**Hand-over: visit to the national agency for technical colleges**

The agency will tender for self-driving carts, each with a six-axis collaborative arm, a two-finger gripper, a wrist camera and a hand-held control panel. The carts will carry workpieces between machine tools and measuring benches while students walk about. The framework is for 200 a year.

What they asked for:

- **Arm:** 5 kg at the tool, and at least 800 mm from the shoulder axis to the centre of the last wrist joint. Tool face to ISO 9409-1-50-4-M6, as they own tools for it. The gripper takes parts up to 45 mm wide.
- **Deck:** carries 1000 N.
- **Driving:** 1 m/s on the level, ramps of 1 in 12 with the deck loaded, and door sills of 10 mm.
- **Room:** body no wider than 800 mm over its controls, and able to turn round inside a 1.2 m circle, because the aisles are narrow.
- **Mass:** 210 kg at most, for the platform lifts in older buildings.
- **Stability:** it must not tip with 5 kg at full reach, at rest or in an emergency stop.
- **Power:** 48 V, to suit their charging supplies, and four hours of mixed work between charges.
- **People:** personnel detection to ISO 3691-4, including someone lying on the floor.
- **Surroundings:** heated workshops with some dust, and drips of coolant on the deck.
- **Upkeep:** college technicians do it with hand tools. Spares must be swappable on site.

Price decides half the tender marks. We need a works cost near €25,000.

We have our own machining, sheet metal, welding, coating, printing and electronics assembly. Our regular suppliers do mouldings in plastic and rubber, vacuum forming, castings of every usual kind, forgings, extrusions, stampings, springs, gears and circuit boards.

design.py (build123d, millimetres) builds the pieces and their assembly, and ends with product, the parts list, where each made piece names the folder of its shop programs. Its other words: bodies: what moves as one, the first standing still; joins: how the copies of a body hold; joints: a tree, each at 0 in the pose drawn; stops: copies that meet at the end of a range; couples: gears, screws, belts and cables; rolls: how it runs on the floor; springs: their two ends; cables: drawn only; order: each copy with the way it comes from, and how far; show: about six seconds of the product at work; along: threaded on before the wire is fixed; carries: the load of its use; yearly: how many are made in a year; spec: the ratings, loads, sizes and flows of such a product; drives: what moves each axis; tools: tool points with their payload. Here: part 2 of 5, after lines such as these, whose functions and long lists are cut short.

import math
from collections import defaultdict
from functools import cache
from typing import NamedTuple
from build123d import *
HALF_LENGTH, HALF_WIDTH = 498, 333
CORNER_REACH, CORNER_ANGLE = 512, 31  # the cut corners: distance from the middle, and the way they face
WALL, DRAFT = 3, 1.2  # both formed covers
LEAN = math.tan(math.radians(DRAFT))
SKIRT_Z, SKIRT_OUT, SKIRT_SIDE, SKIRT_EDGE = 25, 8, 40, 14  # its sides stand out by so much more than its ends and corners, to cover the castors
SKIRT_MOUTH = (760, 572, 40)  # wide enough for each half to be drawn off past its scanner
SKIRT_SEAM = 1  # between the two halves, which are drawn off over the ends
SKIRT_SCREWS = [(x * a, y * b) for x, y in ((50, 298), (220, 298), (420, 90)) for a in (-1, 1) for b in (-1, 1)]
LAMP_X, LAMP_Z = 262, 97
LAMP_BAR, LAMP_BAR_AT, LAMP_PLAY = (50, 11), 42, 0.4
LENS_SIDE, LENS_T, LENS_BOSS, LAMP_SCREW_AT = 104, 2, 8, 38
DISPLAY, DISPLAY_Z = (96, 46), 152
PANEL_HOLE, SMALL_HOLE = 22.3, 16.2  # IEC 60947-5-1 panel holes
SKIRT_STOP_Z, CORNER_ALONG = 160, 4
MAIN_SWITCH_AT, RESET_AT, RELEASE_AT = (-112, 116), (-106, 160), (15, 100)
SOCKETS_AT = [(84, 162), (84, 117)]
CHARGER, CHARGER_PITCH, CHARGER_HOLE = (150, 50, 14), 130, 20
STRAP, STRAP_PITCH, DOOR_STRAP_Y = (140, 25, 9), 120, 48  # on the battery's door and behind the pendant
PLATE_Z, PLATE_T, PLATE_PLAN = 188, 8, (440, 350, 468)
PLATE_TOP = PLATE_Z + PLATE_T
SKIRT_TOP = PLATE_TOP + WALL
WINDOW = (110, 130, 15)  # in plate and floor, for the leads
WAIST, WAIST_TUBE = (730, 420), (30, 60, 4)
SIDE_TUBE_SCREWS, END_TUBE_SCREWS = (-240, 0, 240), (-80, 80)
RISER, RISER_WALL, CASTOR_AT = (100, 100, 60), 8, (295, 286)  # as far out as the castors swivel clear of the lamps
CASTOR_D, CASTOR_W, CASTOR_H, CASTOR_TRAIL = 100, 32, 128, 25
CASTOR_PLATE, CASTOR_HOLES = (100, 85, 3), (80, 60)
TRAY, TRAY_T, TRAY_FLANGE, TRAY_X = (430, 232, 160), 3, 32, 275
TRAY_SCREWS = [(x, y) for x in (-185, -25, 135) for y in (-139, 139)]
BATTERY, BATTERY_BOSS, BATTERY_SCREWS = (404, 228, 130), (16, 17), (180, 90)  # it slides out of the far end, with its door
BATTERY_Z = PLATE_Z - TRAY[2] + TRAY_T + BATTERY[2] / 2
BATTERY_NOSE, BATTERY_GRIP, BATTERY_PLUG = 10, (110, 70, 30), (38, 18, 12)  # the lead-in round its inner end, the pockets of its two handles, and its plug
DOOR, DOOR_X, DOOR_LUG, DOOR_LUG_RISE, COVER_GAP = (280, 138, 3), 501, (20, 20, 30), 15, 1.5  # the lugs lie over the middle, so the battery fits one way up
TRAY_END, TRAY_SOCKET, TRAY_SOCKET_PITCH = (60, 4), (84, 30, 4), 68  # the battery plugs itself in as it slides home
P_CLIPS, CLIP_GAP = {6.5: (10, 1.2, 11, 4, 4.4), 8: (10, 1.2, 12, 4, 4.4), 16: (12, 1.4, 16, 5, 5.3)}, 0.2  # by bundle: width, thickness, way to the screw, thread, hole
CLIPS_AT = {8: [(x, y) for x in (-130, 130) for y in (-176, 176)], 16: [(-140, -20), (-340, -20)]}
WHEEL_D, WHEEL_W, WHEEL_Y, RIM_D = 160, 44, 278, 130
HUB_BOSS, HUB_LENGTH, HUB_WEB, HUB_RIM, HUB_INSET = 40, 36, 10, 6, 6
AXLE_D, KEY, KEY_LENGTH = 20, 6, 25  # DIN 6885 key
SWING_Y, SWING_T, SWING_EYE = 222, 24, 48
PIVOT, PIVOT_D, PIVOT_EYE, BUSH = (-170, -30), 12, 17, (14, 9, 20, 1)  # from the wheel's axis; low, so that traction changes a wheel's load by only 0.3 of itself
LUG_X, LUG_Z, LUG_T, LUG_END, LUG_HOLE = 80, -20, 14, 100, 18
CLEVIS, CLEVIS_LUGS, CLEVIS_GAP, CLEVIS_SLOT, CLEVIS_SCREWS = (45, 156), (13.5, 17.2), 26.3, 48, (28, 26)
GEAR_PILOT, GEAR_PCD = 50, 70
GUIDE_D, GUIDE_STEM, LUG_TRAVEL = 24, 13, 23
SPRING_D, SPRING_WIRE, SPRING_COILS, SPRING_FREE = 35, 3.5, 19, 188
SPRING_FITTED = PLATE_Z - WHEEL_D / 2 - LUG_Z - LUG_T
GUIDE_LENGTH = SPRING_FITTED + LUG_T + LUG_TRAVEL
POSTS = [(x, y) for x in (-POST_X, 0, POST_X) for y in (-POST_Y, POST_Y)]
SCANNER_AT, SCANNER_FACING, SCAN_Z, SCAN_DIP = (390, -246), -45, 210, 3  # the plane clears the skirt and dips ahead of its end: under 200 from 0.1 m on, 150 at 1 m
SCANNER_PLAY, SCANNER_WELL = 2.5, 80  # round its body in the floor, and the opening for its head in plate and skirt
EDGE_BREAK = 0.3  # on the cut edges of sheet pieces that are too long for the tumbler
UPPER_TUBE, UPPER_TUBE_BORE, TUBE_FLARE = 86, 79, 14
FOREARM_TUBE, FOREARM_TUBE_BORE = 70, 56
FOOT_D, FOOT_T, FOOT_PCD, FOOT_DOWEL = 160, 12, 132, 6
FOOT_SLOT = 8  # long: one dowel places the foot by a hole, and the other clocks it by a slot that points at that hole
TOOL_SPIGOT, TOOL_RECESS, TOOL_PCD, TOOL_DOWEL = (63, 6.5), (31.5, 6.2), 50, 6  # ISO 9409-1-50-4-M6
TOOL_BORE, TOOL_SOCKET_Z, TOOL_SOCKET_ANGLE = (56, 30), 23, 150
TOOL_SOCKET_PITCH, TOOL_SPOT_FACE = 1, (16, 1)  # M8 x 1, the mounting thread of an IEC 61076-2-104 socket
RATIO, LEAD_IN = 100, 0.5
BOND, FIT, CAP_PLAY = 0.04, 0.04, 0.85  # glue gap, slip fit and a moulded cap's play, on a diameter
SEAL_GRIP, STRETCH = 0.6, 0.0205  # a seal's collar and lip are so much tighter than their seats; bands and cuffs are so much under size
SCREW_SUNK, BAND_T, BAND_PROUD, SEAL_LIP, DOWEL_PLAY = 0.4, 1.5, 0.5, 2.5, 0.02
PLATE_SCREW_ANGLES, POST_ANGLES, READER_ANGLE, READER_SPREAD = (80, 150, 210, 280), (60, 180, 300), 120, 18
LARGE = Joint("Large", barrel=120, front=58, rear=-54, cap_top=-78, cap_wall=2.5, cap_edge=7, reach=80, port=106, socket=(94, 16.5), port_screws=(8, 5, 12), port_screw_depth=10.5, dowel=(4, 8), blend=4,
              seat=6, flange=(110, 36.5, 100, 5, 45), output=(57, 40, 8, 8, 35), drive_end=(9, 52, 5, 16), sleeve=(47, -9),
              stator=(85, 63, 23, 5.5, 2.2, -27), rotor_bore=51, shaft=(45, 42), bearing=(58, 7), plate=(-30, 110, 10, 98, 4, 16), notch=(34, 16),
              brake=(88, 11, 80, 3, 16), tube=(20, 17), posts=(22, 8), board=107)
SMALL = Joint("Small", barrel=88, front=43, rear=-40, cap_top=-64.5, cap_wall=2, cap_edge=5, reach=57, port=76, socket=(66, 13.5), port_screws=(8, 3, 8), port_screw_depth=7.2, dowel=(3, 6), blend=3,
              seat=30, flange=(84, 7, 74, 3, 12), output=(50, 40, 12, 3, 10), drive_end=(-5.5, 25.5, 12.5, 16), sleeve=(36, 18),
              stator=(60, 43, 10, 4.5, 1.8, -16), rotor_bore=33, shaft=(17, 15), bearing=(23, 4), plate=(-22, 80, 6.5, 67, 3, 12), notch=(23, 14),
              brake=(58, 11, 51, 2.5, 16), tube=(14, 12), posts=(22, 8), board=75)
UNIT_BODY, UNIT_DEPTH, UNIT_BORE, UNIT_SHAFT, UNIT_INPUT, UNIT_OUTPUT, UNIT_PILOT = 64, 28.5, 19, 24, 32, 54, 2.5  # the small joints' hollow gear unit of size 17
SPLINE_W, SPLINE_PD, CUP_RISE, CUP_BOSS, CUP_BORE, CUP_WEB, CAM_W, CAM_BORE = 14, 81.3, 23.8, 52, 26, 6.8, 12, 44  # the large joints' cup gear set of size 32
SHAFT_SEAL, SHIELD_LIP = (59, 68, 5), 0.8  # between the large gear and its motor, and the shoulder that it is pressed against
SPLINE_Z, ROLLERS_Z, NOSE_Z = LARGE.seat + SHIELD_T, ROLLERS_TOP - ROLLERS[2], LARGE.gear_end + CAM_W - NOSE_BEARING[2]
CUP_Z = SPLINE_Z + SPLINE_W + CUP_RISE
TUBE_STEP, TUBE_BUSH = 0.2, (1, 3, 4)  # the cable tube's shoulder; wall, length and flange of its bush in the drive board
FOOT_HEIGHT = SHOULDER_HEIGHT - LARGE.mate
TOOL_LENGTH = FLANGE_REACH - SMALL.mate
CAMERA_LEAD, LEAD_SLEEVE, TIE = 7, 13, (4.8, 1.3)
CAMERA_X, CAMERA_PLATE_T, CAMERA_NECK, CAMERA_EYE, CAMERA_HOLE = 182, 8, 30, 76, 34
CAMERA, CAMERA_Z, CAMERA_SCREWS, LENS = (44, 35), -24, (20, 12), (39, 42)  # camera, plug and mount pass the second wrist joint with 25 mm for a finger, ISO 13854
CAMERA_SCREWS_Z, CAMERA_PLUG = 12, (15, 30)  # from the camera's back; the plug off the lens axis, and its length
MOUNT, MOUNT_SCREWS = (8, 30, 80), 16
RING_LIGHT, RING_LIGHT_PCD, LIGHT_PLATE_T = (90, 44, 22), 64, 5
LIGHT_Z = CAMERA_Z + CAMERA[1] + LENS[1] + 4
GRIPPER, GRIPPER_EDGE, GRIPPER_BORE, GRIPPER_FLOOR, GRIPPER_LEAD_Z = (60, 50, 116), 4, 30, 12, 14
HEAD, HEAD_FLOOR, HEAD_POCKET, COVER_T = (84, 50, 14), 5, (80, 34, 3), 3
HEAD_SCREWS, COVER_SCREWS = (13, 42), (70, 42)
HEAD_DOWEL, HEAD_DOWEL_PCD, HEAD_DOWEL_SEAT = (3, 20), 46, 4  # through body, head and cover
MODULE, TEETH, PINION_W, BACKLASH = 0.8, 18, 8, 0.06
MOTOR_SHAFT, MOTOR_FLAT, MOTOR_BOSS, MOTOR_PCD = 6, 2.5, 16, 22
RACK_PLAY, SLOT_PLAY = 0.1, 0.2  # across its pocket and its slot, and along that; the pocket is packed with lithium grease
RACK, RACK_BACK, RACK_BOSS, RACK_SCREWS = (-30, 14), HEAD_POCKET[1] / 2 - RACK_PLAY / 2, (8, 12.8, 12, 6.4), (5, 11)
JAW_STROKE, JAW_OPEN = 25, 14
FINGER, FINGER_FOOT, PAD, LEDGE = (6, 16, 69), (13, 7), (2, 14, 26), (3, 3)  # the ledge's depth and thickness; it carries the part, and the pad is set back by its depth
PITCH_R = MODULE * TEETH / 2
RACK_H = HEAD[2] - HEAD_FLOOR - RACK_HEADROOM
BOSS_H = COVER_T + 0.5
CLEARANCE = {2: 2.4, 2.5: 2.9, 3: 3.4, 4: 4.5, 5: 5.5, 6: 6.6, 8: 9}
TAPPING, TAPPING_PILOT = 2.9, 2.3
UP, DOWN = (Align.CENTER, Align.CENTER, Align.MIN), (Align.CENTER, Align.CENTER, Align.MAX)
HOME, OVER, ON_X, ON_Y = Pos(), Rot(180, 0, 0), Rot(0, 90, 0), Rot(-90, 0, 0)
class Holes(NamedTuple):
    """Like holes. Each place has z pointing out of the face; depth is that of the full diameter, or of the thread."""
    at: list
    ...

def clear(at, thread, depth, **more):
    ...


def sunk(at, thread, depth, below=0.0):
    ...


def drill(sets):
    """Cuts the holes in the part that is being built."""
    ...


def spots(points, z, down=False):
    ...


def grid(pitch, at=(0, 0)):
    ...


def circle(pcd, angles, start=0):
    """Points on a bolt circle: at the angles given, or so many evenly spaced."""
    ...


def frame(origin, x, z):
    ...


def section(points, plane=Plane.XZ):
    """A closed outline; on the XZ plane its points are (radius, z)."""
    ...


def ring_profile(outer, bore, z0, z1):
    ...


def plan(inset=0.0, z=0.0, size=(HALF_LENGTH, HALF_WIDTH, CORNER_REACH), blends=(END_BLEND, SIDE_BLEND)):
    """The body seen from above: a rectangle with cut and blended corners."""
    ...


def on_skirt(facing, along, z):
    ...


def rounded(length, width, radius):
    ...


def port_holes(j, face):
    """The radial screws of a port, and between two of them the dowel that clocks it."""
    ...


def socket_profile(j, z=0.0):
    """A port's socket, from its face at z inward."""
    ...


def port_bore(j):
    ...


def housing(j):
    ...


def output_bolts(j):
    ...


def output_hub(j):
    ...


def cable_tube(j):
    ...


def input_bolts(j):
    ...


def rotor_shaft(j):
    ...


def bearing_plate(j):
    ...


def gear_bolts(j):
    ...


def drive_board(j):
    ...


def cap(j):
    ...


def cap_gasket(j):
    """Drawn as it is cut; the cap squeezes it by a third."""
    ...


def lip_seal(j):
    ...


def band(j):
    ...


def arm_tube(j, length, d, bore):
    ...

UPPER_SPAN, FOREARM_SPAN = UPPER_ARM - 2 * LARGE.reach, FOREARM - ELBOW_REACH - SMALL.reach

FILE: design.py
def port_outside(j, z):
    return [(j.step[0] / 2 - 0.3, z), (j.step[0] / 2, z - 0.3), (j.step[0] / 2, z - j.step[1]), (j.port / 2, z - j.step[1])]


FOOT_OUTSIDE = port_outside(LARGE, FOOT_HEIGHT) + [(LARGE.port / 2, FOOT_T + 4), (LARGE.port / 2 + 4, FOOT_T), (FOOT_D / 2 - 1.5, FOOT_T), (FOOT_D / 2, FOOT_T - 1.5), (FOOT_D / 2, 0)]
FOOT_INSIDE = socket_profile(LARGE, FOOT_HEIGHT) + [(port_bore(LARGE) / 2, FOOT_HEIGHT - LARGE.socket[1]), (port_bore(LARGE) / 2, 0)]
FOOT_BOLTS, FOOT_DOWELS = circle(FOOT_PCD, 4, 45), circle(FOOT_PCD, 2)
FOOT_HOLES = [clear(spots(FOOT_BOLTS, FOOT_T), 8, FOOT_T), Holes(spots(FOOT_DOWELS[1:], 0, True), FOOT_DOWEL + DOWEL_PLAY, FOOT_T, "ream"), *port_holes(LARGE, Pos(0, 0, FOOT_HEIGHT))]


def foot_slot():
    with BuildSketch() as s:
        with Locations(FOOT_DOWELS[0]):
            SlotOverall(FOOT_SLOT, FOOT_DOWEL + DOWEL_PLAY)
    return s.sketch


def make_foot():
    with BuildPart() as part:
        revolve(section(FOOT_OUTSIDE + FOOT_INSIDE[::-1]), Axis.Z)
        extrude(foot_slot(), FOOT_T, mode=Mode.SUBTRACT)
        drill(FOOT_HOLES)
    return part.part


# The tool flange has its face at z = 0 and its port behind.
TOOL_PORT = Pos(0, 0, -TOOL_LENGTH) * OVER
TOOL_OUTSIDE = [(r, -TOOL_LENGTH - z) for r, z in port_outside(SMALL, 0)] + [
    (SMALL.port / 2, -TOOL_SPIGOT[1] - 3), (SMALL.port / 2 - 3, -TOOL_SPIGOT[1]), (TOOL_SPIGOT[0] / 2, -TOOL_SPIGOT[1]), (TOOL_SPIGOT[0] / 2, -1), (TOOL_SPIGOT[0] / 2 - 1, 0)]
TOOL_INSIDE = [(r, -TOOL_LENGTH - z) for r, z in socket_profile(SMALL)] + [(TOOL_BORE[0] / 2, SMALL.socket[1] - TOOL_LENGTH), (TOOL_BORE[0] / 2, TOOL_BORE[1] - TOOL_LENGTH), (0, TOOL_BORE[1] - TOOL_LENGTH)]
TOOL_FACE = [(TOOL_RECESS[0] / 2 + 1, 0), (TOOL_RECESS[0] / 2, -1), (TOOL_RECESS[0] / 2, -TOOL_RECESS[1]), (0, -TOOL_RECESS[1])]
TOOL_BOLTS, TOOL_DOWEL_AT = circle(TOOL_PCD, 4, 45), circle(TOOL_PCD, 1)
TOOL_SOCKET = Rot(0, 0, TOOL_SOCKET_ANGLE) * Pos(SMALL.port / 2, 0, TOOL_SOCKET_Z - TOOL_LENGTH) * Rot(0, 90, 0)
TOOL_HOLES = [Holes(spots(TOOL_BOLTS, 0), 6, 12, "tap", True), Holes(spots(TOOL_DOWEL_AT, 0), TOOL_DOWEL, TOOL_RECESS[1], "ream", True),
              Holes([TOOL_SOCKET], 8, (SMALL.port - TOOL_BORE[0]) / 2 + 1, "tap", pocket=TOOL_SPOT_FACE, fine=TOOL_SOCKET_PITCH), *port_holes(SMALL, TOOL_PORT)]


def make_tool_flange():
    with BuildPart() as part:
        revolve(section(TOOL_OUTSIDE + TOOL_FACE + TOOL_INSIDE[::-1]), Axis.Z)
        drill(TOOL_HOLES)
    return part.part


def make_large_housing():
    return housing(LARGE)


def make_small_housing():
    return housing(SMALL)


def make_large_output_hub():
    return output_hub(LARGE)


def make_small_output_hub():
    return output_hub(SMALL)


def make_large_cable_tube():
    return cable_tube(LARGE)


def make_small_cable_tube():
    return cable_tube(SMALL)


def make_large_rotor_shaft():
    return rotor_shaft(LARGE)


def make_small_rotor_shaft():
    return rotor_shaft(SMALL)


def make_large_bearing_plate():
    return bearing_plate(LARGE)


def make_small_bearing_plate():
    return bearing_plate(SMALL)


def make_large_drive_board():
    return drive_board(LARGE)


def make_small_drive_board():
    return drive_board(SMALL)


def make_large_cap():
    return cap(LARGE)


def make_small_cap():
    return cap(SMALL)


def make_large_cap_gasket():
    return cap_gasket(LARGE)


def make_small_cap_gasket():
    return cap_gasket(SMALL)


def make_large_lip_seal():
    return lip_seal(LARGE)


def make_small_lip_seal():
    return lip_seal(SMALL)


def make_large_band():
    return band(LARGE)


def make_small_band():
    return band(SMALL)


def make_upper_arm_tube():
    return arm_tube(LARGE, UPPER_SPAN, UPPER_TUBE, UPPER_TUBE_BORE)


def make_forearm_tube():
    return arm_tube(SMALL, FOREARM_SPAN, FOREARM_TUBE, FOREARM_TUBE_BORE)


# ================================================================ arm: bought units
UNIT_THREADS = (Holes(spots(output_bolts(SMALL), SMALL.face), SMALL.output[3], 1.5 * SMALL.output[3]), Holes(spots(input_bolts(SMALL), SMALL.gear_end, True), 3, 4.5))


@cache
def make_unit_case():
    od, t, _, thread, _ = SMALL.flange
    seat, body, bore, out = SMALL.seat, UNIT_BODY / 2, UNIT_SHAFT / 2 + 0.45, UNIT_OUTPUT / 2 + 0.45
    low, top = seat - UNIT_DEPTH, SMALL.face - UNIT_PILOT - 0.5
    with BuildPart() as part:
        revolve(section([(bore, low), (body - 0.8, low), (body, low + 0.8), (body, seat), (od / 2, seat), (od / 2, seat + t), (body, seat + t),
                         (body, top - 0.8), (body - 0.8, top), (out, top), (out, seat + 2), (bore, seat + 2)]), Axis.Z)
        drill([Holes(spots(gear_bolts(SMALL), seat + t), thread + 0.5, t)])
    return part.part


@cache
def make_unit_output():
    with BuildPart() as part:
        revolve(section(ring_profile(UNIT_OUTPUT, UNIT_SHAFT + 0.9, SMALL.seat + 2.3, SMALL.face)), Axis.Z)
        drill(UNIT_THREADS[:1])
    return part.part


@cache
def make_unit_input():
    low, neck, top = SMALL.gear_end, SMALL.seat - UNIT_DEPTH - 0.3, SMALL.face + 1
    with BuildPart() as part:
        revolve(section([(UNIT_BORE / 2, low), (UNIT_INPUT / 2, low), (UNIT_INPUT / 2, neck), (UNIT_SHAFT / 2, neck), (UNIT_SHAFT / 2, top), (UNIT_BORE / 2, top)]), Axis.Z)
        drill(UNIT_THREADS[1:])
    return part.part


@cache
def make_circular_spline():  # its fine teeth and the flexspline's are drawn as smooth faces
    with BuildPart() as part:
        revolve(section(ring_profile(LARGE.flange[0], SPLINE_PD + 0.2, SPLINE_Z, SPLINE_Z + SPLINE_W)), Axis.Z)
        chamfer(part.edges().filter_by(GeomType.CIRCLE).group_by(SortBy.RADIUS)[-1], 1)
        drill([clear(spots(gear_bolts(LARGE), SPLINE_Z + SPLINE_W), LARGE.flange[3], SPLINE_W)])
    return part.part


@cache
def make_flexspline():
    teeth, boss, bore = SPLINE_PD / 2 - 0.3, CUP_BOSS / 2, CUP_BORE / 2
    wall, inner, floor = teeth - 0.5, teeth - 1.5, CUP_Z - 0.5
    with BuildPart() as part:
        revolve(section([(bore, CUP_Z), (boss, CUP_Z), (boss, floor), (wall - 3.5, floor), (wall, floor - 3.5), (wall, SPLINE_Z + SPLINE_W + 1), (teeth, SPLINE_Z + SPLINE_W), (teeth, SPLINE_Z + 1),
                         (inner, SPLINE_Z + 1), (inner, floor - 4), (inner - 3, floor - 1), (boss, floor - 1), (boss, CUP_Z - CUP_WEB), (bore, CUP_Z - CUP_WEB)]), Axis.Z)
        drill([clear(spots(output_bolts(LARGE), CUP_Z), LARGE.output[3], CUP_WEB)])
    return part.part


@cache
def make_wave_generator():  # its ellipse of a few tenths is drawn round
    top = LARGE.gear_end + CAM_W
    with BuildPart() as part:
        revolve(section(ring_profile(SPLINE_PD - 4, CAM_BORE, LARGE.gear_end, top)), Axis.Z)
        revolve(section(ring_profile(SPLINE_PD - 10, SPLINE_PD - 19, top - 2, top)), Axis.Z, mode=Mode.SUBTRACT)  # between the races
        drill([clear(spots(input_bolts(LARGE), top), 3, CAM_W)])
    return part.part


@cache
def make_shaft_seal():
    """z = 0 is its back; the lip looks toward the grease, and is drawn free."""
    shaft, seat, width = SHAFT_SEAL[0] / 2, SHAFT_SEAL[1] / 2 + 0.1, SHAFT_SEAL[2]
    with BuildPart() as part:
        revolve(section([(shaft + 0.6, 0), (seat, 0), (seat, width - LEAD_IN), (seat - LEAD_IN, width), (seat - 1.5, width), (seat - 1.5, 1.5), (shaft + 1.7, 1.5),
                         (shaft + 1.2, width - 0.6), (shaft + 0.4, width - 0.6), (shaft - SEAL_GRIP / 2, width - 1.3), (shaft + 0.6, 1.5)]), Axis.Z)
    return part.part


@cache
def make_stator(j):
    od, bore, stack, end, rim, _ = j.stator
    outer, inner = od / 2 - rim, bore / 2 + 1.3
    with BuildPart() as part:
        revolve(section([(od / 2, 0), (od / 2, stack), (outer, stack), (outer, stack + end), (inner, stack + end), (inner, stack), (bore / 2, stack),
                         (bore / 2, 0), (inner, 0), (inner, -end), (outer, -end), (outer, 0)]), Axis.Z)
        with Locations((0, 0, -end), (0, 0, stack + end)), PolarLocations((outer + inner) / 2, 18):
            Box(outer - inner + 2, 1, 1.5 * end, mode=Mode.SUBTRACT)  # between the coils
    return part.part


@cache
def make_rotor(j):
    d, length = j.stator[1] - 1.2, j.stator[2] + 4
    with BuildPart() as part:
        revolve(section(ring_profile(d, j.rotor_bore, 0, length)), Axis.Z)
        with PolarLocations(d / 2, 20):
            Box(5, 0.5, length, align=UP, mode=Mode.SUBTRACT)  # between the magnets
    return part.part


@cache
def make_ring(outer, bore, height):
    with BuildPart() as part:
        revolve(section(ring_profile(outer, bore, 0, height)), Axis.Z)
    return part.part


def make_race(bore, outer, width, inner):
    """The inner or the outer ring of a bearing."""
    middle = (bore + outer) / 2
    return make_ring(middle - 0.2, bore, width) if inner else make_ring(outer, middle + 0.2, width)


def make_wave_spring(j):
    return make_ring(j.bearing[0] - 0.3, (j.shaft[0] + j.bearing[0]) / 2 + 0.5, 1)  # 2.5 high when free; drawn flat, at its working height


def reader_feet(j):
    return circle(j.brake[2], (READER_ANGLE - READER_SPREAD, READER_ANGLE + READER_SPREAD))


def reader_threads(j):
    return Holes(spots(reader_feet(j), -j.brake[1], True), 2, 5.5)


@cache
def make_brake_body(j):
    od, t, pcd, thread, _ = j.brake
    bore, room = j.shaft[0] / 2 + 2.8, pcd / 2 - thread + 0.2
    with BuildPart() as part:
        revolve(section([(bore, 0), (od / 2, 0), (od / 2, -t), (bore, -t), (bore, -4.6), (room, -4.6), (room, -1.5), (bore, -1.5)]), Axis.Z)
        drill([clear(spots(circle(pcd, POST_ANGLES), 0), thread, t), reader_threads(j)])
    return part.part


@cache
def make_brake_disc(j):
    """Its hub stops on the bearing's inner ring, and is the encoder ring's shoulder."""
    bore, rim, nose, tail = j.shaft[0] / 2, j.brake[2] / 2 - j.brake[3] - 0.2, j.plate[2] - j.bearing[1], j.ring_z + 2 - j.brake_z
    with BuildPart() as part:
        revolve(section([(bore, nose), (bore + 1, nose), (bore + 1, -0.5), (bore + 2.2, -0.5), (bore + 2.2, -1.6), (rim, -1.6), (rim, -4.5), (bore + 2.2, -4.5), (bore + 2.2, tail), (bore, tail)]), Axis.Z)
    return part.part


def make_motor_ring(j):
    return make_ring(j.shaft[0] + 9, j.shaft[0], 2)


def make_output_ring(j):
    return make_ring(j.shaft[0] + 9, j.tube[0] + BOND, 1.5)


@cache
def make_tube_bush(j):
    """z = 0 lies on the board's underside."""
    (wall, length, flange), r = TUBE_BUSH, j.tube[0] / 2
    with BuildPart() as part:
        revolve(section([(r + FIT / 2, wall), (r + flange, wall), (r + flange, 0), (r + wall, 0), (r + wall, wall - length), (r + FIT / 2, wall - length)]), Axis.Z)
    return part.part


READER_HEIGHT = 4.7


@cache
def make_reader(j):
    """A small board on two feet, with a magnet ring on each side of it; z = 0 is the brake's back."""
    inner, outer, spread = j.tube[0] / 2 + 1, j.brake[0] / 2, READER_SPREAD + 10
    with BuildPart() as part:
        with Locations(Rot(0, 0, READER_ANGLE - spread)):
            add(revolve(section(ring_profile(2 * outer, 2 * inner, -READER_HEIGHT, 1 - READER_HEIGHT)), Axis.Z, 2 * spread, mode=Mode.PRIVATE))
        with Locations(*reader_feet(j)):
            Cylinder(2.3, READER_HEIGHT, align=DOWN)
        drill([clear(spots(reader_feet(j), 0), 2, READER_HEIGHT)])
    return part.part


# ================================================================ gripper and camera
HEAD_Z = CAMERA_PLATE_T + GRIPPER[2]
MOUNT_X = CAMERA_X - CAMERA[0] / 2 - MOUNT[0] / 2
MOUNT_BOLTS, LIGHT_BOLTS = [(MOUNT_X - CAMERA_X, s * MOUNT_SCREWS / 2) for s in (-1, 1)], circle(RING_LIGHT_PCD, 4, 45)  # from the lens axis
PLATE_END = MOUNT_X - MOUNT[0] / 2
CAMERA_PLATE_HOLES = [Holes(spots(TOOL_DOWEL_AT, CAMERA_PLATE_T), TOOL_DOWEL + 0.02, CAMERA_PLATE_T, "ream"), clear(spots(TOOL_BOLTS, CAMERA_PLATE_T), 6, CAMERA_PLATE_T),
                      Holes([Pos(PLATE_END, y, CAMERA_PLATE_T / 2) * ON_X for _, y in MOUNT_BOLTS], 4, 14, "tap", True)]
LIGHT_PLATE_HOLES = [sunk(spots(MOUNT_BOLTS, LIGHT_PLATE_T), 4, LIGHT_PLATE_T, 0.1), clear(spots(LIGHT_BOLTS, LIGHT_PLATE_T), 3, LIGHT_PLATE_T)]


def camera_plate_blank():
    with BuildSketch() as s:
        Circle(SMALL.port / 2)
        Rectangle(PLATE_END, CAMERA_NECK, align=(Align.MIN, Align.CENTER))
        fillet([v for v in s.vertices() if abs(abs(v.Y) - CAMERA_NECK / 2) < 0.01 and v.X < SMALL.port], 12)
    return s.sketch


def light_plate_blank():
    with BuildSketch() as s:
        Circle(CAMERA_EYE / 2)
        Circle(CAMERA_HOLE / 2, mode=Mode.SUBTRACT)
    return s.sketch


def make_light_plate():
    with BuildPart() as part:
        extrude(light_plate_blank(), LIGHT_PLATE_T)
        drill(LIGHT_PLATE_HOLES)
    return part.part


def make_camera_plate():
    with BuildPart() as part:
        extrude(camera_plate_blank(), CAMERA_PLATE_T)
        Hole(TOOL_RECESS[0] / 2)
        drill(CAMERA_PLATE_HOLES)
    return part.part


CENTRING_RING = (TOOL_RECESS[0] - FIT, 26, 18)  # diameter, bore, length


def centring_profile():
    d, _, length = CENTRING_RING
    return [(d / 2 - LEAD_IN, length), (d / 2, length - LEAD_IN), (d / 2, LEAD_IN), (d / 2 - LEAD_IN, 0)]


def make_centring_ring():
    _, bore, length = CENTRING_RING
    with BuildPart() as part:
        revolve(section(centring_profile() + [(bore / 2, 0), (bore / 2, length)]), Axis.Z)
    return part.part


CAMERA_BOLTS = [frame((-MOUNT[0] / 2, y, z), (0, 1, 0), (-1, 0, 0)) for y, z in grid(CAMERA_SCREWS, (0, CAMERA_Z + CAMERA_SCREWS_Z - LIGHT_Z))]
MOUNT_HOLES = [Holes(spots([(0, y) for _, y in MOUNT_BOLTS], 0), 4, 10, "tap", True), clear(CAMERA_BOLTS, 3, MOUNT[0]),
               sunk([Pos(MOUNT[0] / 2, y, CAMERA_PLATE_T / 2 - LIGHT_Z) * ON_X for _, y in MOUNT_BOLTS], 4, MOUNT[0], 0.1)]


def make_camera_mount():
    with BuildPart() as part:
        Box(*MOUNT, align=DOWN)
        drill(MOUNT_HOLES)
    return part.part


GRIPPER_SEAT = 4.2  # depth of the seats for centring ring and dowel
HEAD_DOWELS = circle(HEAD_DOWEL_PCD, 2)
GRIPPER_LEAD = frame((-GRIPPER[0] / 2, 0, GRIPPER_LEAD_Z), (0, 1, 0), (-1, 0, 0))
GRIPPER_HOLES = [clear(spots(TOOL_BOLTS, GRIPPER[2]), 6, GRIPPER[2], pocket=(11, GRIPPER[2] - GRIPPER_FLOOR)), Holes(spots(grid(HEAD_SCREWS), GRIPPER[2]), 4, 10, "tap", True),
                 Holes(spots(TOOL_DOWEL_AT, 0, True), TOOL_DOWEL + 0.02, GRIPPER_SEAT, "ream", True), Holes([GRIPPER_LEAD], 8, (GRIPPER[0] - GRIPPER_BORE) / 2 + 1, "tap"),
                 Holes(spots(HEAD_DOWELS, GRIPPER[2]), HEAD_DOWEL[0] + DOWEL_PLAY, HEAD_DOWEL_SEAT + 1, "ream", True)]


def make_gripper_body():
    with BuildPart() as part:
        with BuildSketch():
            RectangleRounded(*GRIPPER[:2], GRIPPER_EDGE)
            Circle(GRIPPER_BORE / 2, mode=Mode.SUBTRACT)
        extrude(amount=GRIPPER[2])
        Cylinder(TOOL_RECESS[0] / 2, GRIPPER_SEAT, align=UP, mode=Mode.SUBTRACT)
        drill(GRIPPER_HOLES)
    return part.part


MOTOR_BOLTS = circle(MOTOR_PCD, 4, 45)
HEAD_HOLES = [clear(spots(grid(HEAD_SCREWS), HEAD[2]), 4, HEAD[2]), Holes(spots(grid(COVER_SCREWS), HEAD[2]), 3, 7, "tap", True), sunk(spots(MOTOR_BOLTS, HEAD_FLOOR), 3, HEAD_FLOOR, 0.2),
              Holes(spots(HEAD_DOWELS, HEAD_FLOOR), HEAD_DOWEL[0] - DOWEL_PLAY, HEAD_FLOOR, "ream")]


def head_outline():
    with BuildSketch() as s:
        RectangleRounded(*HEAD[:2], GRIPPER_EDGE)
    return s.sketch


def head_pocket():
    with BuildSketch(Plane.XY.offset(HEAD_FLOOR)) as s:
        RectangleRounded(*HEAD_POCKET)
    return s.sketch


def make_gripper_head():
    with BuildPart() as part:
        extrude(head_outline(), HEAD[2])
        extrude(head_pocket(), HEAD[2], mode=Mode.SUBTRACT)
        Hole((MOTOR_BOSS + FIT) / 2)
        drill(HEAD_HOLES)
    return part.part


COVER_HOLES = [clear(spots(grid(HEAD_SCREWS), COVER_T), 4, COVER_T), clear(spots(grid(COVER_SCREWS), COVER_T), 3, COVER_T), Holes(spots([(0, 0)], COVER_T), MOTOR_SHAFT + 1, COVER_T),
               Holes(spots(HEAD_DOWELS, COVER_T), HEAD_DOWEL[0] + DOWEL_PLAY, COVER_T, "ream")]


def cover_slots():
    x, y, length, width = RACK_BOSS
    with BuildSketch() as s:
        with Locations((x + JAW_STROKE / 2, y), (-x - JAW_STROKE / 2, -y)):
            SlotOverall(length + JAW_STROKE + SLOT_PLAY, width + RACK_PLAY)
    return s.sketch


def make_gripper_cover():
    with BuildPart() as part:
        extrude(head_outline(), COVER_T)
        extrude(cover_slots(), COVER_T, mode=Mode.SUBTRACT)
        drill(COVER_HOLES)
    return part.part


def pinion_bore():
    with BuildSketch() as s:
        Circle((MOTOR_SHAFT + BOND) / 2)
        with Locations((MOTOR_FLAT + BOND / 2, 0)):
            Rectangle(2, MOTOR_SHAFT, align=(Align.MIN, Align.CENTER), mode=Mode.SUBTRACT)
    return s.sketch

def make_pinion():
    base, tip, root = PITCH_R * math.cos(math.radians(20)), PITCH_R + MODULE, PITCH_R - 1.25 * MODULE
    involute = lambda r: math.tan(math.acos(base / r)) - math.acos(base / r)
    half = lambda r: math.degrees((math.pi * MODULE - 2 * BACKLASH) / (4 * PITCH_R) + involute(PITCH_R) - involute(max(r, base)))
    radii = [root] + [base + (tip - base) * k / 4 for k in range(5)]
    tooth = [(r, -half(r)) for r in radii] + [(r, half(r)) for r in radii[::-1]]
    with BuildPart() as part:
        with BuildSketch():
            Polygon(*[circle(2 * r, [a + k * 360 / TEETH])[0] for k in range(TEETH) for r, a in tooth], align=None)
            add(pinion_bore(), mode=Mode.SUBTRACT)
        extrude(amount=PINION_W)
    return part.part


RACK_GAPS = [k * math.pi * MODULE for k in range(-12, 6)]
RACK_HOLES = [Holes(spots([(x, RACK_BOSS[1]) for x in RACK_SCREWS], RACK_H + BOSS_H), 3, 7, "tap", True)]


def rack_outline():
    with BuildSketch() as s:
        with Locations((RACK[0], PITCH_R - MODULE)):
            Rectangle(RACK[1] - RACK[0], RACK_BACK - PITCH_R + MODULE, align=(Align.MIN, Align.MIN))
        fillet(s.vertices().group_by(Axis.Y)[-1], 2)
    return s.sketch


def rack_boss():
    with BuildSketch(Plane.XY.offset(RACK_H)) as s:
        with Locations(RACK_BOSS[:2]):
            SlotOverall(*RACK_BOSS[2:])
    return s.sketch


@cache
def make_rack():
    """Drawn where it lies with the jaws shut."""
    half = lambda y: (math.pi * MODULE / 2 + BACKLASH) / 2 - y * math.tan(math.radians(20))
    low, high = -1.25 * MODULE, 1.25 * MODULE
    with BuildPart() as part:
        extrude(rack_outline(), RACK_H)
        extrude(rack_boss(), BOSS_H)
        with BuildSketch():
            with Locations(*[(x, PITCH_R) for x in RACK_GAPS]):
                Polygon((-half(low), low), (half(low), low), (half(high), high), (-half(high), high), align=None)
        extrude(amount=RACK_H, mode=Mode.SUBTRACT)
        drill(RACK_HOLES)
    return part.part


FINGER_HOLES = [clear(spots([(x, RACK_BOSS[1]) for x in RACK_SCREWS], FINGER_FOOT[1]), 3, FINGER_FOOT[1])]


def finger_outline():
    """Seen along the stroke, on the ledge's front."""
    half, t = FINGER[1] / 2, FINGER_FOOT[1]
    with BuildSketch(Plane.YZ) as s:
        Polygon((-half, 0), (RACK_BACK, 0), (RACK_BACK, t), (half, t), (half, FINGER[2]), (-half, FINGER[2]), align=None)
        fillet(s.vertices().group_by(Axis.Y)[-1], 3)
        fillet([v for v in s.vertices() if (round(v.X, 2), round(v.Y, 2)) == (half, t)], 2)
    return s.sketch


@cache
def make_finger():
    toe, heel, t = PAD[0], PAD[0] + FINGER_FOOT[0], FINGER_FOOT[1]
    face, back, tip, under = LEDGE[0] + PAD[0], LEDGE[0] + PAD[0] + FINGER[0], FINGER[2], FINGER[2] - LEDGE[1]
    with BuildPart() as part:
        extrude(finger_outline(), heel)
        extrude(section([(toe, 0), (heel, 0), (heel, t), (back, t), (back, tip), (0, tip), (0, under), (face, under), (face, t), (toe, t)]), 2 * FINGER[1], both=True, mode=Mode.INTERSECT)
        drill(FINGER_HOLES)
    return part.part


@cache
def make_pad():
    with BuildPart() as part:
        with BuildSketch():
            RectangleRounded(*PAD[1:], 2)
        extrude(amount=PAD[0])
    return part.part


GRIP_MOTOR_LENGTH, GRIP_MOTOR_THREADS = 92, Holes(spots(MOTOR_BOLTS, 0), 3, 6.5)
CAMERA_THREADS = Holes([frame((-CAMERA[0] / 2, y, z), (0, 1, 0), (-1, 0, 0)) for y, z in grid(CAMERA_SCREWS, (0, CAMERA_SCREWS_Z))], 3, 5)
LIGHT_THREADS = Holes(spots(circle(RING_LIGHT_PCD, 4, 45), 0, True), 3, 5.5)


def make_grip_motor():
    with BuildPart() as part:
        revolve(section([(0, -GRIP_MOTOR_LENGTH), (12, -GRIP_MOTOR_LENGTH), (12, -71), (13.8, -71), (13.8, -33), (14, -33), (14, 0), (MOTOR_BOSS / 2, 0), (MOTOR_BOSS / 2, 2), (3.05, 2), (3.05, -5), (0, -5)]), Axis.Z)
        drill([GRIP_MOTOR_THREADS])
    return part.part


def make_grip_motor_shaft():
    with BuildPart() as part:
        with Locations((0, 0, -4.9)):
            Cylinder(MOTOR_SHAFT / 2, 20.9, align=UP)
        with Locations((MOTOR_FLAT, 0, HEAD_FLOOR + 0.5)):
            Box(2, MOTOR_SHAFT, 12, align=(Align.MIN, Align.CENTER, Align.MIN), mode=Mode.SUBTRACT)
    return part.part


def make_wrist_camera():
    with BuildPart() as part:
        with BuildSketch():
            RectangleRounded(CAMERA[0], CAMERA[0], 2.5)
        extrude(amount=CAMERA[1])
        with Locations((0, 0, CAMERA[1])):  # C-mount lens, with its focus and iris rings
            Cylinder(LENS[0] / 2 - 1.5, LENS[1], align=UP)
            with Locations((0, 0, 4), (0, 0, 18), (0, 0, 32)):
                Cylinder(LENS[0] / 2, 10, align=UP)
        with Locations((0, 0, CAMERA[1] + LENS[1])):
            Cylinder(14, 2, align=DOWN, mode=Mode.SUBTRACT)
        with Locations((CAMERA_PLUG[0], 0, 0)):  # lead's plug
            Cone(4.5, 6.5, CAMERA_PLUG[1], align=DOWN)
        drill([CAMERA_THREADS])
    return part.part


def make_ring_light():
    od, bore, h = RING_LIGHT
    with BuildPart() as part:
        revolve(section([(bore / 2, 0), (od / 2 - 2, 0), (od / 2, 2), (od / 2, h), (od / 2 - 3, h), (bore / 2 + 2, h - 7), (bore / 2, h - 7)]), Axis.Z)
        drill([LIGHT_THREADS])
    return part.part


@cache
def make_tie(tube):
    """Round a tube, and the camera's lead that lies on its +x side."""
    width, t = TIE
    at = (tube + CAMERA_LEAD) / 2 + 0.3

    def loop(grow):
        big, small = tube / 2 + grow, CAMERA_LEAD / 2 + 0.3 + grow
        angle = math.degrees(math.acos((big - small) / at))
        with BuildSketch() as s:
            Circle(big)
            with Locations((at, 0)):
                Circle(small)
            Polygon(*circle(2 * big, (angle, -angle)), *[(at + x, y) for x, y in circle(2 * small, (-angle, angle))], align=None)
        return s.sketch

    with BuildPart() as part:
        extrude(loop(t) - loop(0), width / 2, both=True)
        with Locations((-tube / 2 - t / 2, 0, 0)):
            Box(4, 7, width + 3, align=(Align.MAX, Align.CENTER, Align.CENTER))
    return part.part


@cache
def make_lead_plug(thread, length, d, height):
    """A screwed-in socket or gland with its plug; the lead leaves along z."""
    with BuildPart() as part:
        Cylinder(thread / 2, length, align=DOWN)
        with BuildSketch():
            RegularPolygon(d / 2, 6, major_radius=False)
        extrude(amount=3)
        Cylinder(d / 2 - 0.5, height, align=UP)
        fillet(part.edges().sort_by(Axis.Z)[-1], 2)
        Hole(thread / 4 + 0.6)
    return part.part


# ================================================================ chassis: made pieces
SIDES = [Pos(), Rot(0, 0, 180)]
AXLE = frame((0, -SWING_Y, WHEEL_D / 2), (1, 0, 0), (0, -1, 0))  # on the gear's face; y up, z outward
CLEVIS_WIDTH = sum(CLEVIS_LUGS) + CLEVIS_GAP
CLEVIS_IN = (SWING_T - CLEVIS_GAP) / 2 - CLEVIS_LUGS[1]
CLEVIS_TOP = PLATE_Z - WHEEL_D / 2 - PIVOT[1]
CLEVIS_Y = SWING_Y + CLEVIS_IN + CLEVIS_WIDTH / 2
both = lambda points: [(s * x, s * y) for s in (1, -1) for x, y in points]
mirrored = lambda points: [(x, s * y) for s in (1, -1) for x, y in points]
CLEVIS_BOLTS, GUIDE_BOLTS = mirrored(grid(CLEVIS_SCREWS, (PIVOT[0], -CLEVIS_Y))), mirrored([(LUG_X, -SWING_Y - SWING_T / 2)])
SCANNERS = both([SCANNER_AT])
TRAY_BOLTS = [(TRAY_X + x, y) for x, y in TRAY_SCREWS]
CLIP_BOLTS = {d: [(x, y + P_CLIPS[d][2]) for x, y in at] for d, at in CLIPS_AT.items()}
PLATE_HOLES = [Holes(spots(TRAY_BOLTS, PLATE_TOP), 6, PLATE_T, "tap"), Holes(spots(SKIRT_SCREWS, PLATE_TOP), 4, PLATE_T, "tap"), Holes(spots(GUIDE_BOLTS, PLATE_TOP), 8, PLATE_T, "tap"),
               sunk(spots(CLEVIS_BOLTS, PLATE_TOP), 6, PLATE_T, 0.1), sunk(spots(POSTS, PLATE_Z, True), 8, PLATE_T, 0.1),
               *[Holes(spots(at, PLATE_TOP), P_CLIPS[d][3], PLATE_T, "tap") for d, at in CLIP_BOLTS.items()]]


def chassis_blank():
    with BuildSketch() as s:
        add(plan(size=PLATE_PLAN, blends=(20, 20)))
        with Locations(*SCANNERS):
            Circle(SCANNER_WELL / 2, mode=Mode.SUBTRACT)
        add(rounded(*WINDOW), mode=Mode.SUBTRACT)
    return s.sketch


def make_chassis_plate():
    with BuildPart() as part:
        with Locations((0, 0, PLATE_Z)):
            add(extrude(chassis_blank(), PLATE_T, mode=Mode.PRIVATE))
        drill(PLATE_HOLES)
    return part.part


def box_tube(length, width, height, wall, holes):
    """Along x, standing on z = 0."""
    with BuildPart() as part:
        with BuildSketch(Plane.YZ):
            with Locations((0, height / 2)):
                RectangleRounded(width, height, 1.5 * wall)
                RectangleRounded(width - 2 * wall, height - 2 * wall, 0.5 * wall, mode=Mode.SUBTRACT)
        extrude(amount=length / 2, both=True)
        drill(holes)
    return part.part


def waist_holes(at):
    return [Holes(spots([(x, 0) for x in at], WAIST_TUBE[1]), 4, WAIST_TUBE[2], "tap")]


END_TUBE_LENGTH = WAIST[1] - 2 * WAIST_TUBE[0]
RISER_HOLES = [Holes(spots(grid(CASTOR_HOLES), 0, True), 8, RISER_WALL, "tap")]


@cache
def make_side_tube():
    return box_tube(WAIST[0], *WAIST_TUBE, waist_holes(SIDE_TUBE_SCREWS))


@cache
def make_end_tube():
    return box_tube(END_TUBE_LENGTH, *WAIST_TUBE, waist_holes(END_TUBE_SCREWS))


@cache
def make_castor_riser():
    return box_tube(*RISER, RISER_WALL, RISER_HOLES)


TRAY_HOLES = clear(spots(TRAY_SCREWS, TRAY[2]), 6, TRAY_T)


def make_battery_tray():
    length, width, depth = TRAY
    t, y, edge = TRAY_T, width / 2, width / 2 + TRAY_T + TRAY_FLANGE
    half = [(y + t, 0), (y + t, depth - t), (edge, depth - t), (edge, depth), (y, depth), (y, t)]
    with BuildPart() as part:
        with BuildSketch(Plane.YZ) as s:
            Polygon(*half, *[(-a, b) for a, b in half[::-1]], align=None)
            for (a, b), r in ((half[0], 2 * t), (half[1], t), (half[4], 2 * t), (half[5], t)):
                fillet([v for v in s.vertices() if abs(abs(v.X) - a) + abs(v.Y - b) < 0.01], r)
        extrude(amount=length / 2, both=True)
        with BuildSketch(Plane.XZ):  # the lower edges of both ends are broken
            with GridLocations(length, 0, 2, 1):
                RegularPolygon(EDGE_BREAK, 4)
        extrude(amount=edge, both=True, mode=Mode.SUBTRACT)
        drill([TRAY_HOLES])
    return part.part


# The battery's door has z = 0 on its inside, and y up.
DOOR_PLACE = frame((DOOR_X, 0, BATTERY_Z), (0, 1, 0), (1, 0, 0))
DOOR_LUGS = [(s * (TRAY[1] / 2 + TRAY_T + DOOR_LUG[0] / 2), DOOR_LUG_RISE) for s in (-1, 1)]
CHARGER_BOLTS = [(s * CHARGER_PITCH / 2, 0) for s in (-1, 1)]
STRAP_BOLTS = circle(STRAP_PITCH, 2)
DOOR_BOLTS = CHARGER_BOLTS + [(x, DOOR_STRAP_Y) for x, _ in STRAP_BOLTS]
DOOR_HOLES = [clear(spots(DOOR_LUGS + grid(BATTERY_SCREWS), DOOR[2]), 6, DOOR[2]), clear(spots(DOOR_BOLTS, DOOR[2]), 4, DOOR[2]), Holes(spots([(0, 0)], DOOR[2]), CHARGER_HOLE, DOOR[2])]
DOOR_LUG_HOLES = [Holes([Pos()], 6, 12, "tap", True)]


def door_outline():
    return rounded(*DOOR[:2], 5)


def make_battery_door():
    with BuildPart() as part:
        extrude(door_outline(), DOOR[2])
        drill(DOOR_HOLES)
    return part.part


@cache
def make_door_lug():
    with BuildPart() as part:
        Box(*DOOR_LUG, align=DOWN)
        drill(DOOR_LUG_HOLES)
    return part.part


# The tray's end has z = 0 on the face toward the battery, behind the middle of its plug.
PLUG_AT = (0, BATTERY[2] / 2 - 22, -BATTERY_BOSS[1] - BATTERY[0])
TRAY_END_PLACE = DOOR_PLACE * Pos(0, PLUG_AT[1], TRAY_X - TRAY[0] / 2 - DOOR_X)
TRAY_END_HOLES = Holes(spots(circle(TRAY_SOCKET_PITCH, 2), 0), 4, TRAY_END[1], "tap")


def tray_end_blank():
    with BuildSketch() as s:
        Rectangle(TRAY[1] + 2 * TRAY_T, TRAY_END[0])
        RectangleRounded(BATTERY_PLUG[0] + 4, BATTERY_PLUG[1] + 4, 2, mode=Mode.SUBTRACT)
    return s.sketch


def make_tray_end():
    with BuildPart() as part:
        extrude(tray_end_blank(), -TRAY_END[1])
        drill([TRAY_END_HOLES])
    return part.part


# Both faces of the swing arm are alike, so it serves both sides. The lug's hole lies 1 mm outward, as the lug draws in at the upper end of its swing.
GEAR_BOLTS = circle(GEAR_PCD, 4, 45)
SWING_HOLES = [clear(spots(GEAR_BOLTS, SWING_T), 6, SWING_T), Holes(spots([PIVOT], SWING_T), BUSH[0], SWING_T, "ream"),
               Holes([frame((LUG_X + 1, LUG_Z + LUG_T, SWING_T / 2), (1, 0, 0), (0, 1, 0))], LUG_HOLE, LUG_T)]


def swing_outline():
    neck, root = PIVOT_EYE - 4, SWING_EYE - 12
    with BuildSketch() as s:
        Polygon((PIVOT[0], PIVOT[1] - neck), (0, -root), (0, LUG_Z), (LUG_END, LUG_Z), (LUG_END, LUG_Z + LUG_T), (0, LUG_Z + LUG_T), (0, root), (PIVOT[0], PIVOT[1] + neck), align=None)
        Circle(SWING_EYE)
        with Locations(PIVOT):
            Circle(PIVOT_EYE)
        fillet([v for v in s.vertices() if v.X < LUG_END - 1 and (abs(v.Y) > 0.01 and abs(v.Y - PIVOT[1]) > 0.01)], 12)
    return s.sketch


@cache
def make_swing_arm():
    with BuildPart() as part:
        extrude(swing_outline(), SWING_T)
        Hole((GEAR_PILOT + FIT) / 2)
        drill(SWING_HOLES)
    return part.part


# The clevis has the pivot's axis as z, from its inner face outward, and y up.
CLEVIS_HOLES = [Holes(spots([(0, 0)], CLEVIS_WIDTH), PIVOT_D + 0.02, CLEVIS_LUGS[0], "ream"), Holes(spots([(0, 0)], 0, True), 10, CLEVIS_LUGS[1], "tap"),
                Holes([frame((x, CLEVIS_TOP, z), (1, 0, 0), (0, 1, 0)) for x, z in grid(CLEVIS_SCREWS, (0, CLEVIS_WIDTH / 2))], 6, 14, "tap", True)]
CLEVIS_WEB = CLEVIS[1] - CLEVIS_SLOT


@cache
def make_clevis():
    with BuildPart() as part:
        with Locations((0, CLEVIS_TOP, 0)):
            Box(*CLEVIS, CLEVIS_WIDTH, align=(Align.CENTER, Align.MAX, Align.MIN))
        with Locations((0, CLEVIS_TOP - CLEVIS_WEB, CLEVIS_LUGS[1])):
            Box(*CLEVIS, CLEVIS_GAP, align=(Align.CENTER, Align.MAX, Align.MIN), mode=Mode.SUBTRACT)
        drill(CLEVIS_HOLES)
    return part.part


GUIDE_PROFILE = [(GUIDE_STEM / 2 - LEAD_IN, 0), (GUIDE_STEM / 2, LEAD_IN), (GUIDE_STEM / 2, LUG_T + 2 * LUG_TRAVEL), (GUIDE_D / 2, LUG_T + 2 * LUG_TRAVEL), (GUIDE_D / 2, GUIDE_LENGTH)]


@cache
def make_spring_guide():
    with BuildPart() as part:
        revolve(section(GUIDE_PROFILE + [(CLEARANCE[8] / 2, GUIDE_LENGTH), (CLEARANCE[8] / 2, 0)]), Axis.Z)
    return part.part


def make_wheel_spring():
    return make_ring(SPRING_D, SPRING_D - 2 * SPRING_WIRE, SPRING_FITTED)


# The wheel hub has z = 0 at its seat on the shaft, and z outward.
HUB_Z = WHEEL_Y - WHEEL_W / 2 - HUB_INSET - SWING_Y
HUB_DISH = (HUB_BOSS, RIM_D - 2 * HUB_RIM, HUB_INSET + HUB_WEB)  # inner and outer diameter, floor
KEYWAY_TO = AXLE_D / 2 + 2.8
TYRE_SEAT, HUB_BORE, HUB_TOP = RIM_D - 2 * BOND, AXLE_D + FIT / 2, HUB_INSET + WHEEL_W
HUB_OUTSIDE = [(HUB_BOSS / 2, 0), (HUB_BOSS / 2, HUB_INSET), (TYRE_SEAT / 2, HUB_INSET), (TYRE_SEAT / 2, HUB_TOP - 1), (TYRE_SEAT / 2 - 1, HUB_TOP)]
HUB_INSIDE = [(HUB_BORE / 2 + LEAD_IN, 0), (HUB_BORE / 2, LEAD_IN), (HUB_BORE / 2, HUB_LENGTH), (HUB_BOSS / 2, HUB_LENGTH), (HUB_BOSS / 2, HUB_DISH[2]), (HUB_DISH[1] / 2, HUB_DISH[2]), (HUB_DISH[1] / 2, HUB_TOP)]


@cache
def make_wheel_hub():
    with BuildPart() as part:
        revolve(section(HUB_OUTSIDE + HUB_INSIDE[::-1]), Axis.Z)
        Box(KEYWAY_TO, KEY + FIT / 2, HUB_LENGTH, align=(Align.MIN, Align.CENTER, Align.MIN), mode=Mode.SUBTRACT)
    return part.part


# ================================================================ chassis: bought units
GEAR_MOTOR_THREADS = Holes(spots(GEAR_BOLTS, 0), 6, 12)
AXLE_END = HUB_Z + HUB_LENGTH - 1
AXLE_THREAD = Holes(spots([(0, 0)], AXLE_END), 6, 16)
KEY_PLACE = Pos(AXLE_D / 2 - 3.5, 0, HUB_Z + 16) * Rot(0, 90, 0)
BATTERY_THREADS, STRAP_THREADS = Holes(spots(grid(BATTERY_SCREWS), 0), 6, 12), Holes(spots(STRAP_BOLTS, 0, True), 4, 7)
SOCKET_BACK = 10


@cache
def make_wheel_motor():
    with BuildPart() as part:
        revolve(section([(0, -72), (40, -72), (40, 0), (GEAR_PILOT / 2, 0), (GEAR_PILOT / 2, 5), (12.6, 5), (12.6, -10), (0, -10)]), Axis.Z)
        with BuildSketch(Plane.XY.offset(-72)):
            RectangleRounded(60, 60, 7)
        extrude(amount=-96)
        with Locations((0, 0, -168)):  # brake and encoder
            Cylinder(28, 26, align=DOWN)
        with Locations((0, 36, -158)):
            Box(24, 12, 18)
        drill([GEAR_MOTOR_THREADS])
    return part.part


def key_outline():
    with BuildSketch() as s:
        SlotOverall(KEY_LENGTH, KEY)
    return s.sketch


@cache
def make_wheel_motor_shaft():
    with BuildPart() as part:
        revolve(section([(0, -9.9), (12.5, -9.9), (12.5, HUB_Z), (AXLE_D / 2, HUB_Z), (AXLE_D / 2, AXLE_END - 1), (AXLE_D / 2 - 1, AXLE_END), (0, AXLE_END)]), Axis.Z)
        extrude(KEY_PLACE * key_outline(), KEY, mode=Mode.SUBTRACT)
        drill([AXLE_THREAD])
    return part.part


@cache
def make_key():
    with BuildPart() as part:
        extrude(key_outline(), KEY)
    return part.part


@cache
def make_tyre():
    with BuildPart() as part:
        revolve(section(ring_profile(WHEEL_D, RIM_D, 0, WHEEL_W)), Axis.Z)
        fillet(part.edges().filter_by(GeomType.CIRCLE).group_by(SortBy.RADIUS)[-1], 5)
    return part.part


@cache
def make_bush():
    d, length, flange, t = BUSH
    bore = PIVOT_D / 2 + 0.03
    with BuildPart() as part:
        revolve(section([(bore, t - length), (d / 2 + 0.01, t - length), (d / 2 + 0.01, 0), (flange / 2, 0), (flange / 2, t), (bore, t)]), Axis.Z)
    return part.part


@cache
def make_pivot_screw():
    with BuildPart() as part:
        revolve(section([(0, -16), (5, -16), (5, -3), (4, -3), (4, 0), (PIVOT_D / 2, 0), (PIVOT_D / 2, 40), (9, 40), (9, 48), (0, 48)]), Axis.Z)
        key_socket(6, 48, 5)
    return part.part


CASTOR_CROWN, CASTOR_AXLE = -13, Pos(-CASTOR_TRAIL, 0, CASTOR_D / 2 - CASTOR_H) * Rot(90, 0, 0)


@cache
def make_castor_plate():
    with BuildPart() as part:
        with BuildSketch():
            RectangleRounded(*CASTOR_PLATE[:2], 7.5)
            with Locations(*grid(CASTOR_HOLES)):
                Circle(CLEARANCE[8] / 2, mode=Mode.SUBTRACT)
        extrude(amount=-CASTOR_PLATE[2])
        revolve(section([(0, -3), (23, -3), (29, -7.9), (6, -7.9), (6, -15.7), (9, -15.7), (6, -18.7), (0, -18.7)]), Axis.Z)  # upper race and king pin
    return part.part


@cache
def make_castor_fork():
    with BuildPart() as part:
        with BuildSketch(Plane.YZ):
            with Locations((0, CASTOR_CROWN - CASTOR_H)):
                RectangleRounded(49, 2 * CASTOR_H, 6)
                RectangleRounded(44, 2 * CASTOR_H - 5, 3.5, mode=Mode.SUBTRACT)
        extrude(amount=CASTOR_D, both=True)
        axle = CASTOR_D / 2 - CASTOR_H
        extrude(section([(32, CASTOR_CROWN), (-32, CASTOR_CROWN), (-CASTOR_TRAIL - 13, axle), (-CASTOR_TRAIL - 7, axle - 12), (7 - CASTOR_TRAIL, axle - 12), (32, CASTOR_CROWN - 10)]), CASTOR_D, both=True, mode=Mode.INTERSECT)
        with Locations((0, 0, CASTOR_CROWN)):  # lower race
            Cone(32, 29, 5, align=UP)
            Cylinder(6.1, 20, mode=Mode.SUBTRACT)
        with Locations(CASTOR_AXLE):
            Cylinder(5, 62)
    return part.part


@cache
def make_castor_wheel():
    half = [(5.1, 21.8), (11, 21.8), (11, 6), (36, 6), (36, CASTOR_W / 2), (CASTOR_D / 2 - 4, CASTOR_W / 2), (CASTOR_D / 2, CASTOR_W / 2 - 4)]
    with BuildPart() as part:
        revolve(section(half + [(r, -z) for r, z in half[::-1]]), Axis.Z)
    return part.part


def make_battery():
    """In the door's frame."""
    with BuildPart() as part:
        extrude(Pos(0, 0, -BATTERY_BOSS[1]) * rounded(*BATTERY[1:], BATTERY_NOSE + 2), -BATTERY[0])
        chamfer(part.edges().group_by(Axis.Z)[0], BATTERY_NOSE)
        for along in (0.2, 0.8):  # two lifting handles, sunk in its top
            with Locations(Pos(0, BATTERY[2] / 2, -BATTERY_BOSS[1] - along * BATTERY[0]) * ON_Y):
                Box(*BATTERY_GRIP, align=DOWN, mode=Mode.SUBTRACT)
                Box(BATTERY_GRIP[0], 18, 6, align=DOWN)
        with Locations(*grid(BATTERY_SCREWS)):
            Cylinder(BATTERY_BOSS[0] / 2, BATTERY_BOSS[1], align=DOWN)
        with Locations(PLUG_AT):  # two power poles and four signal pins
            Box(*BATTERY_PLUG, align=DOWN)
        drill([BATTERY_THREADS])
    return part.part


def make_battery_socket():
    """On the tray's end; its flared mouth finds the battery's plug."""
    (width, height, length), mouth = BATTERY_PLUG, DOOR_X + PLUG_AT[2] - TRAY_X + TRAY[0] / 2 - 1
    way_in = lambda grow, z: Pos(0, 0, z) * Rectangle(width + grow, height + grow, mode=Mode.PRIVATE)
    cavity = [way_in(0.6, mouth + 1 - length), way_in(0.6, mouth - 4), way_in(8, mouth)]
    with BuildPart() as part:
        extrude(rounded(*TRAY_SOCKET[:2], 3), TRAY_SOCKET[2])
        extrude(rounded(width + 12, TRAY_SOCKET[1], 3), mouth)
        extrude(rounded(width + 2, height + 2, 2), -SOCKET_BACK)
        loft(cavity, ruled=True, mode=Mode.SUBTRACT)
        drill([clear(spots(circle(TRAY_SOCKET_PITCH, 2), TRAY_SOCKET[2]), 4, TRAY_SOCKET[2])])
    return part.part


@cache
def make_strap():
    """Drawn as it lies at rest; the strap slides out of its end caps, to take a hand."""
    length, width, height = STRAP
    with BuildPart() as part:
        extrude(rounded(length, width, 6), height)
        Box(2 * STRAP_PITCH - length, width, height - 3, align=UP, mode=Mode.SUBTRACT)
        drill([STRAP_THREADS])
    return part.part


@cache
def make_case(case):
    length, width, height = case.size
    with BuildPart() as part:
        Box(length + 28, width, 2, align=UP)
        Box(length, width, height, align=UP)
        with Locations((0, 0, height)), GridLocations(0, 10, 1, int(width // 10) - 1):  # cooling ribs
            Box(length, 5, 10, mode=Mode.SUBTRACT)
        pitch = width / (case.sockets + 1)
        with Locations((length / 2, 0, height / 2)), GridLocations(0, pitch, 1, case.sockets):
            Box(8, min(10, pitch - 2), 12, mode=Mode.SUBTRACT)
        drill([clear(spots(case.feet, 2), 4, 2)])
    return part.part


# ================================================================ skirt and lamps
LAMPS = [on_skirt(facing, along, LAMP_Z) for facing in (270, 90) for along in (-LAMP_X, LAMP_X)]
SKIRT_STOPS = [on_skirt(facing + CORNER_ANGLE, CORNER_ALONG, SKIRT_STOP_Z) for facing in (180, 0)]
DISPLAY_PLACE, MAIN_SWITCH, RESET, RELEASE = (on_skirt(180, *at) for at in ((0, DISPLAY_Z), MAIN_SWITCH_AT, RESET_AT, RELEASE_AT))
SOCKETS = [on_skirt(180, *p) for p in SOCKETS_AT]
SKIRT_HOLES = [Holes([*SKIRT_STOPS, MAIN_SWITCH], PANEL_HOLE, WALL + 1), Holes([RESET, *SOCKETS, RELEASE], SMALL_HOLE, WALL + 1), clear(spots(SKIRT_SCREWS, SKIRT_TOP), 5, WALL + 1)]
LAMP_SCREWS = [(s * LAMP_SCREW_AT, 0) for s in (-1, 1)]


def lamp_bars(grow=0.0):
    with BuildSketch() as s:
        with PolarLocations(LAMP_BAR_AT, 4, 45):
            SlotOverall(LAMP_BAR[0] + 2 * grow, LAMP_BAR[1] + 2 * grow)
    return s.sketch


def cut_window(place, window):
    """Cuts level through the wall of the cover that is being built."""
    out = Plane(place).z_dir
    extrude(place * window, 2 * WALL, dir=Vector(out.X, out.Y).normalized(), both=True, mode=Mode.SUBTRACT)


@cache
def skirt_body(wall=0.0, below=0.0):
    """The skirt's outside, or with wall the room in it; below carries it on under the rim."""
    with BuildPart() as part:
        extrude(plan(wall - SKIRT_OUT - below * LEAN, SKIRT_Z - below, (HALF_LENGTH, HALF_WIDTH + SKIRT_SIDE, CORNER_REACH)), SKIRT_TOP - wall - SKIRT_Z + below, taper=DRAFT)
        fillet(part.edges().group_by(Axis.Z)[-1], SKIRT_EDGE - wall)
    return part.part


def at_end(end, places):
    """Those of the places that lie toward the pendant's end, -1, or the far one, 1."""
    return [p for p in places if p.position.X * end > 0]


def skirt_holes(end):
    return [h._replace(at=at_end(end, h.at)) for h in SKIRT_HOLES if at_end(end, h.at)]


def door_window():  # open at the rim
    return DOOR_PLACE * Pos(0, -10, 0) * rounded(DOOR[0] + 2 * COVER_GAP, DOOR[1] + 2 * COVER_GAP + 20, 6.5)


def skirt_mouth():
    with BuildSketch(Plane.XY.offset(SKIRT_TOP)) as s:
        RectangleRounded(*SKIRT_MOUTH)
        with Locations(*[(x / 2, y) for x, y in SCANNERS]):
            SlotCenterToCenter(SCANNER_AT[0], SCANNER_WELL)
        fillet([v for v in s.vertices() if abs(abs(v.X) - SKIRT_MOUTH[0] / 2) < 0.01 and v.X * v.Y < 0], 8)
    return s.sketch


def skirt_half(end):
    with BuildPart() as part:
        add(skirt_body())
        add(skirt_body(WALL, 1), mode=Mode.SUBTRACT)
        extrude(skirt_mouth(), 2 * WALL, both=True, mode=Mode.SUBTRACT)
        split(bisect_by=Plane((end * SKIRT_SEAM / 2, 0, 0), z_dir=(end, 0, 0)))
        for place in at_end(end, LAMPS):
            cut_window(place, lamp_bars(LAMP_PLAY))
        if end < 0:
            cut_window(DISPLAY_PLACE, rounded(*DISPLAY, 3.5))
        else:
            extrude(door_window(), 4 * WALL, both=True, mode=Mode.SUBTRACT)
        drill(skirt_holes(end))
    return part.part


def make_near_skirt():
    return skirt_half(-1)


def make_far_skirt():
    return skirt_half(1)


@cache
def lens_face():
    with BuildPart() as part:
        extrude(Pos(0, 0, -LENS_T) * rounded(LENS_SIDE, LENS_SIDE, 6), LENS_T, taper=1)
        extrude(lamp_bars(), WALL + 0.5, taper=2)
    return part.part


@cache
def make_lamp_lens():
    """z = 0 lies on the skirt's inside; the four bars stand out through it, hollow from behind."""
    with BuildPart() as part:
        add(lens_face())
        extrude(Pos(0, 0, -LENS_T) * lamp_bars(-LENS_T), WALL + 0.5, taper=2, mode=Mode.SUBTRACT)
        with Locations(*spots(LAMP_SCREWS, -LENS_T)):
            Cone(3, 3.2, LENS_BOSS, align=DOWN)
        drill([Holes(spots(LAMP_SCREWS, -LENS_T - LENS_BOSS, True), TAPPING_PILOT, LENS_BOSS + 0.5)])
    return part.part
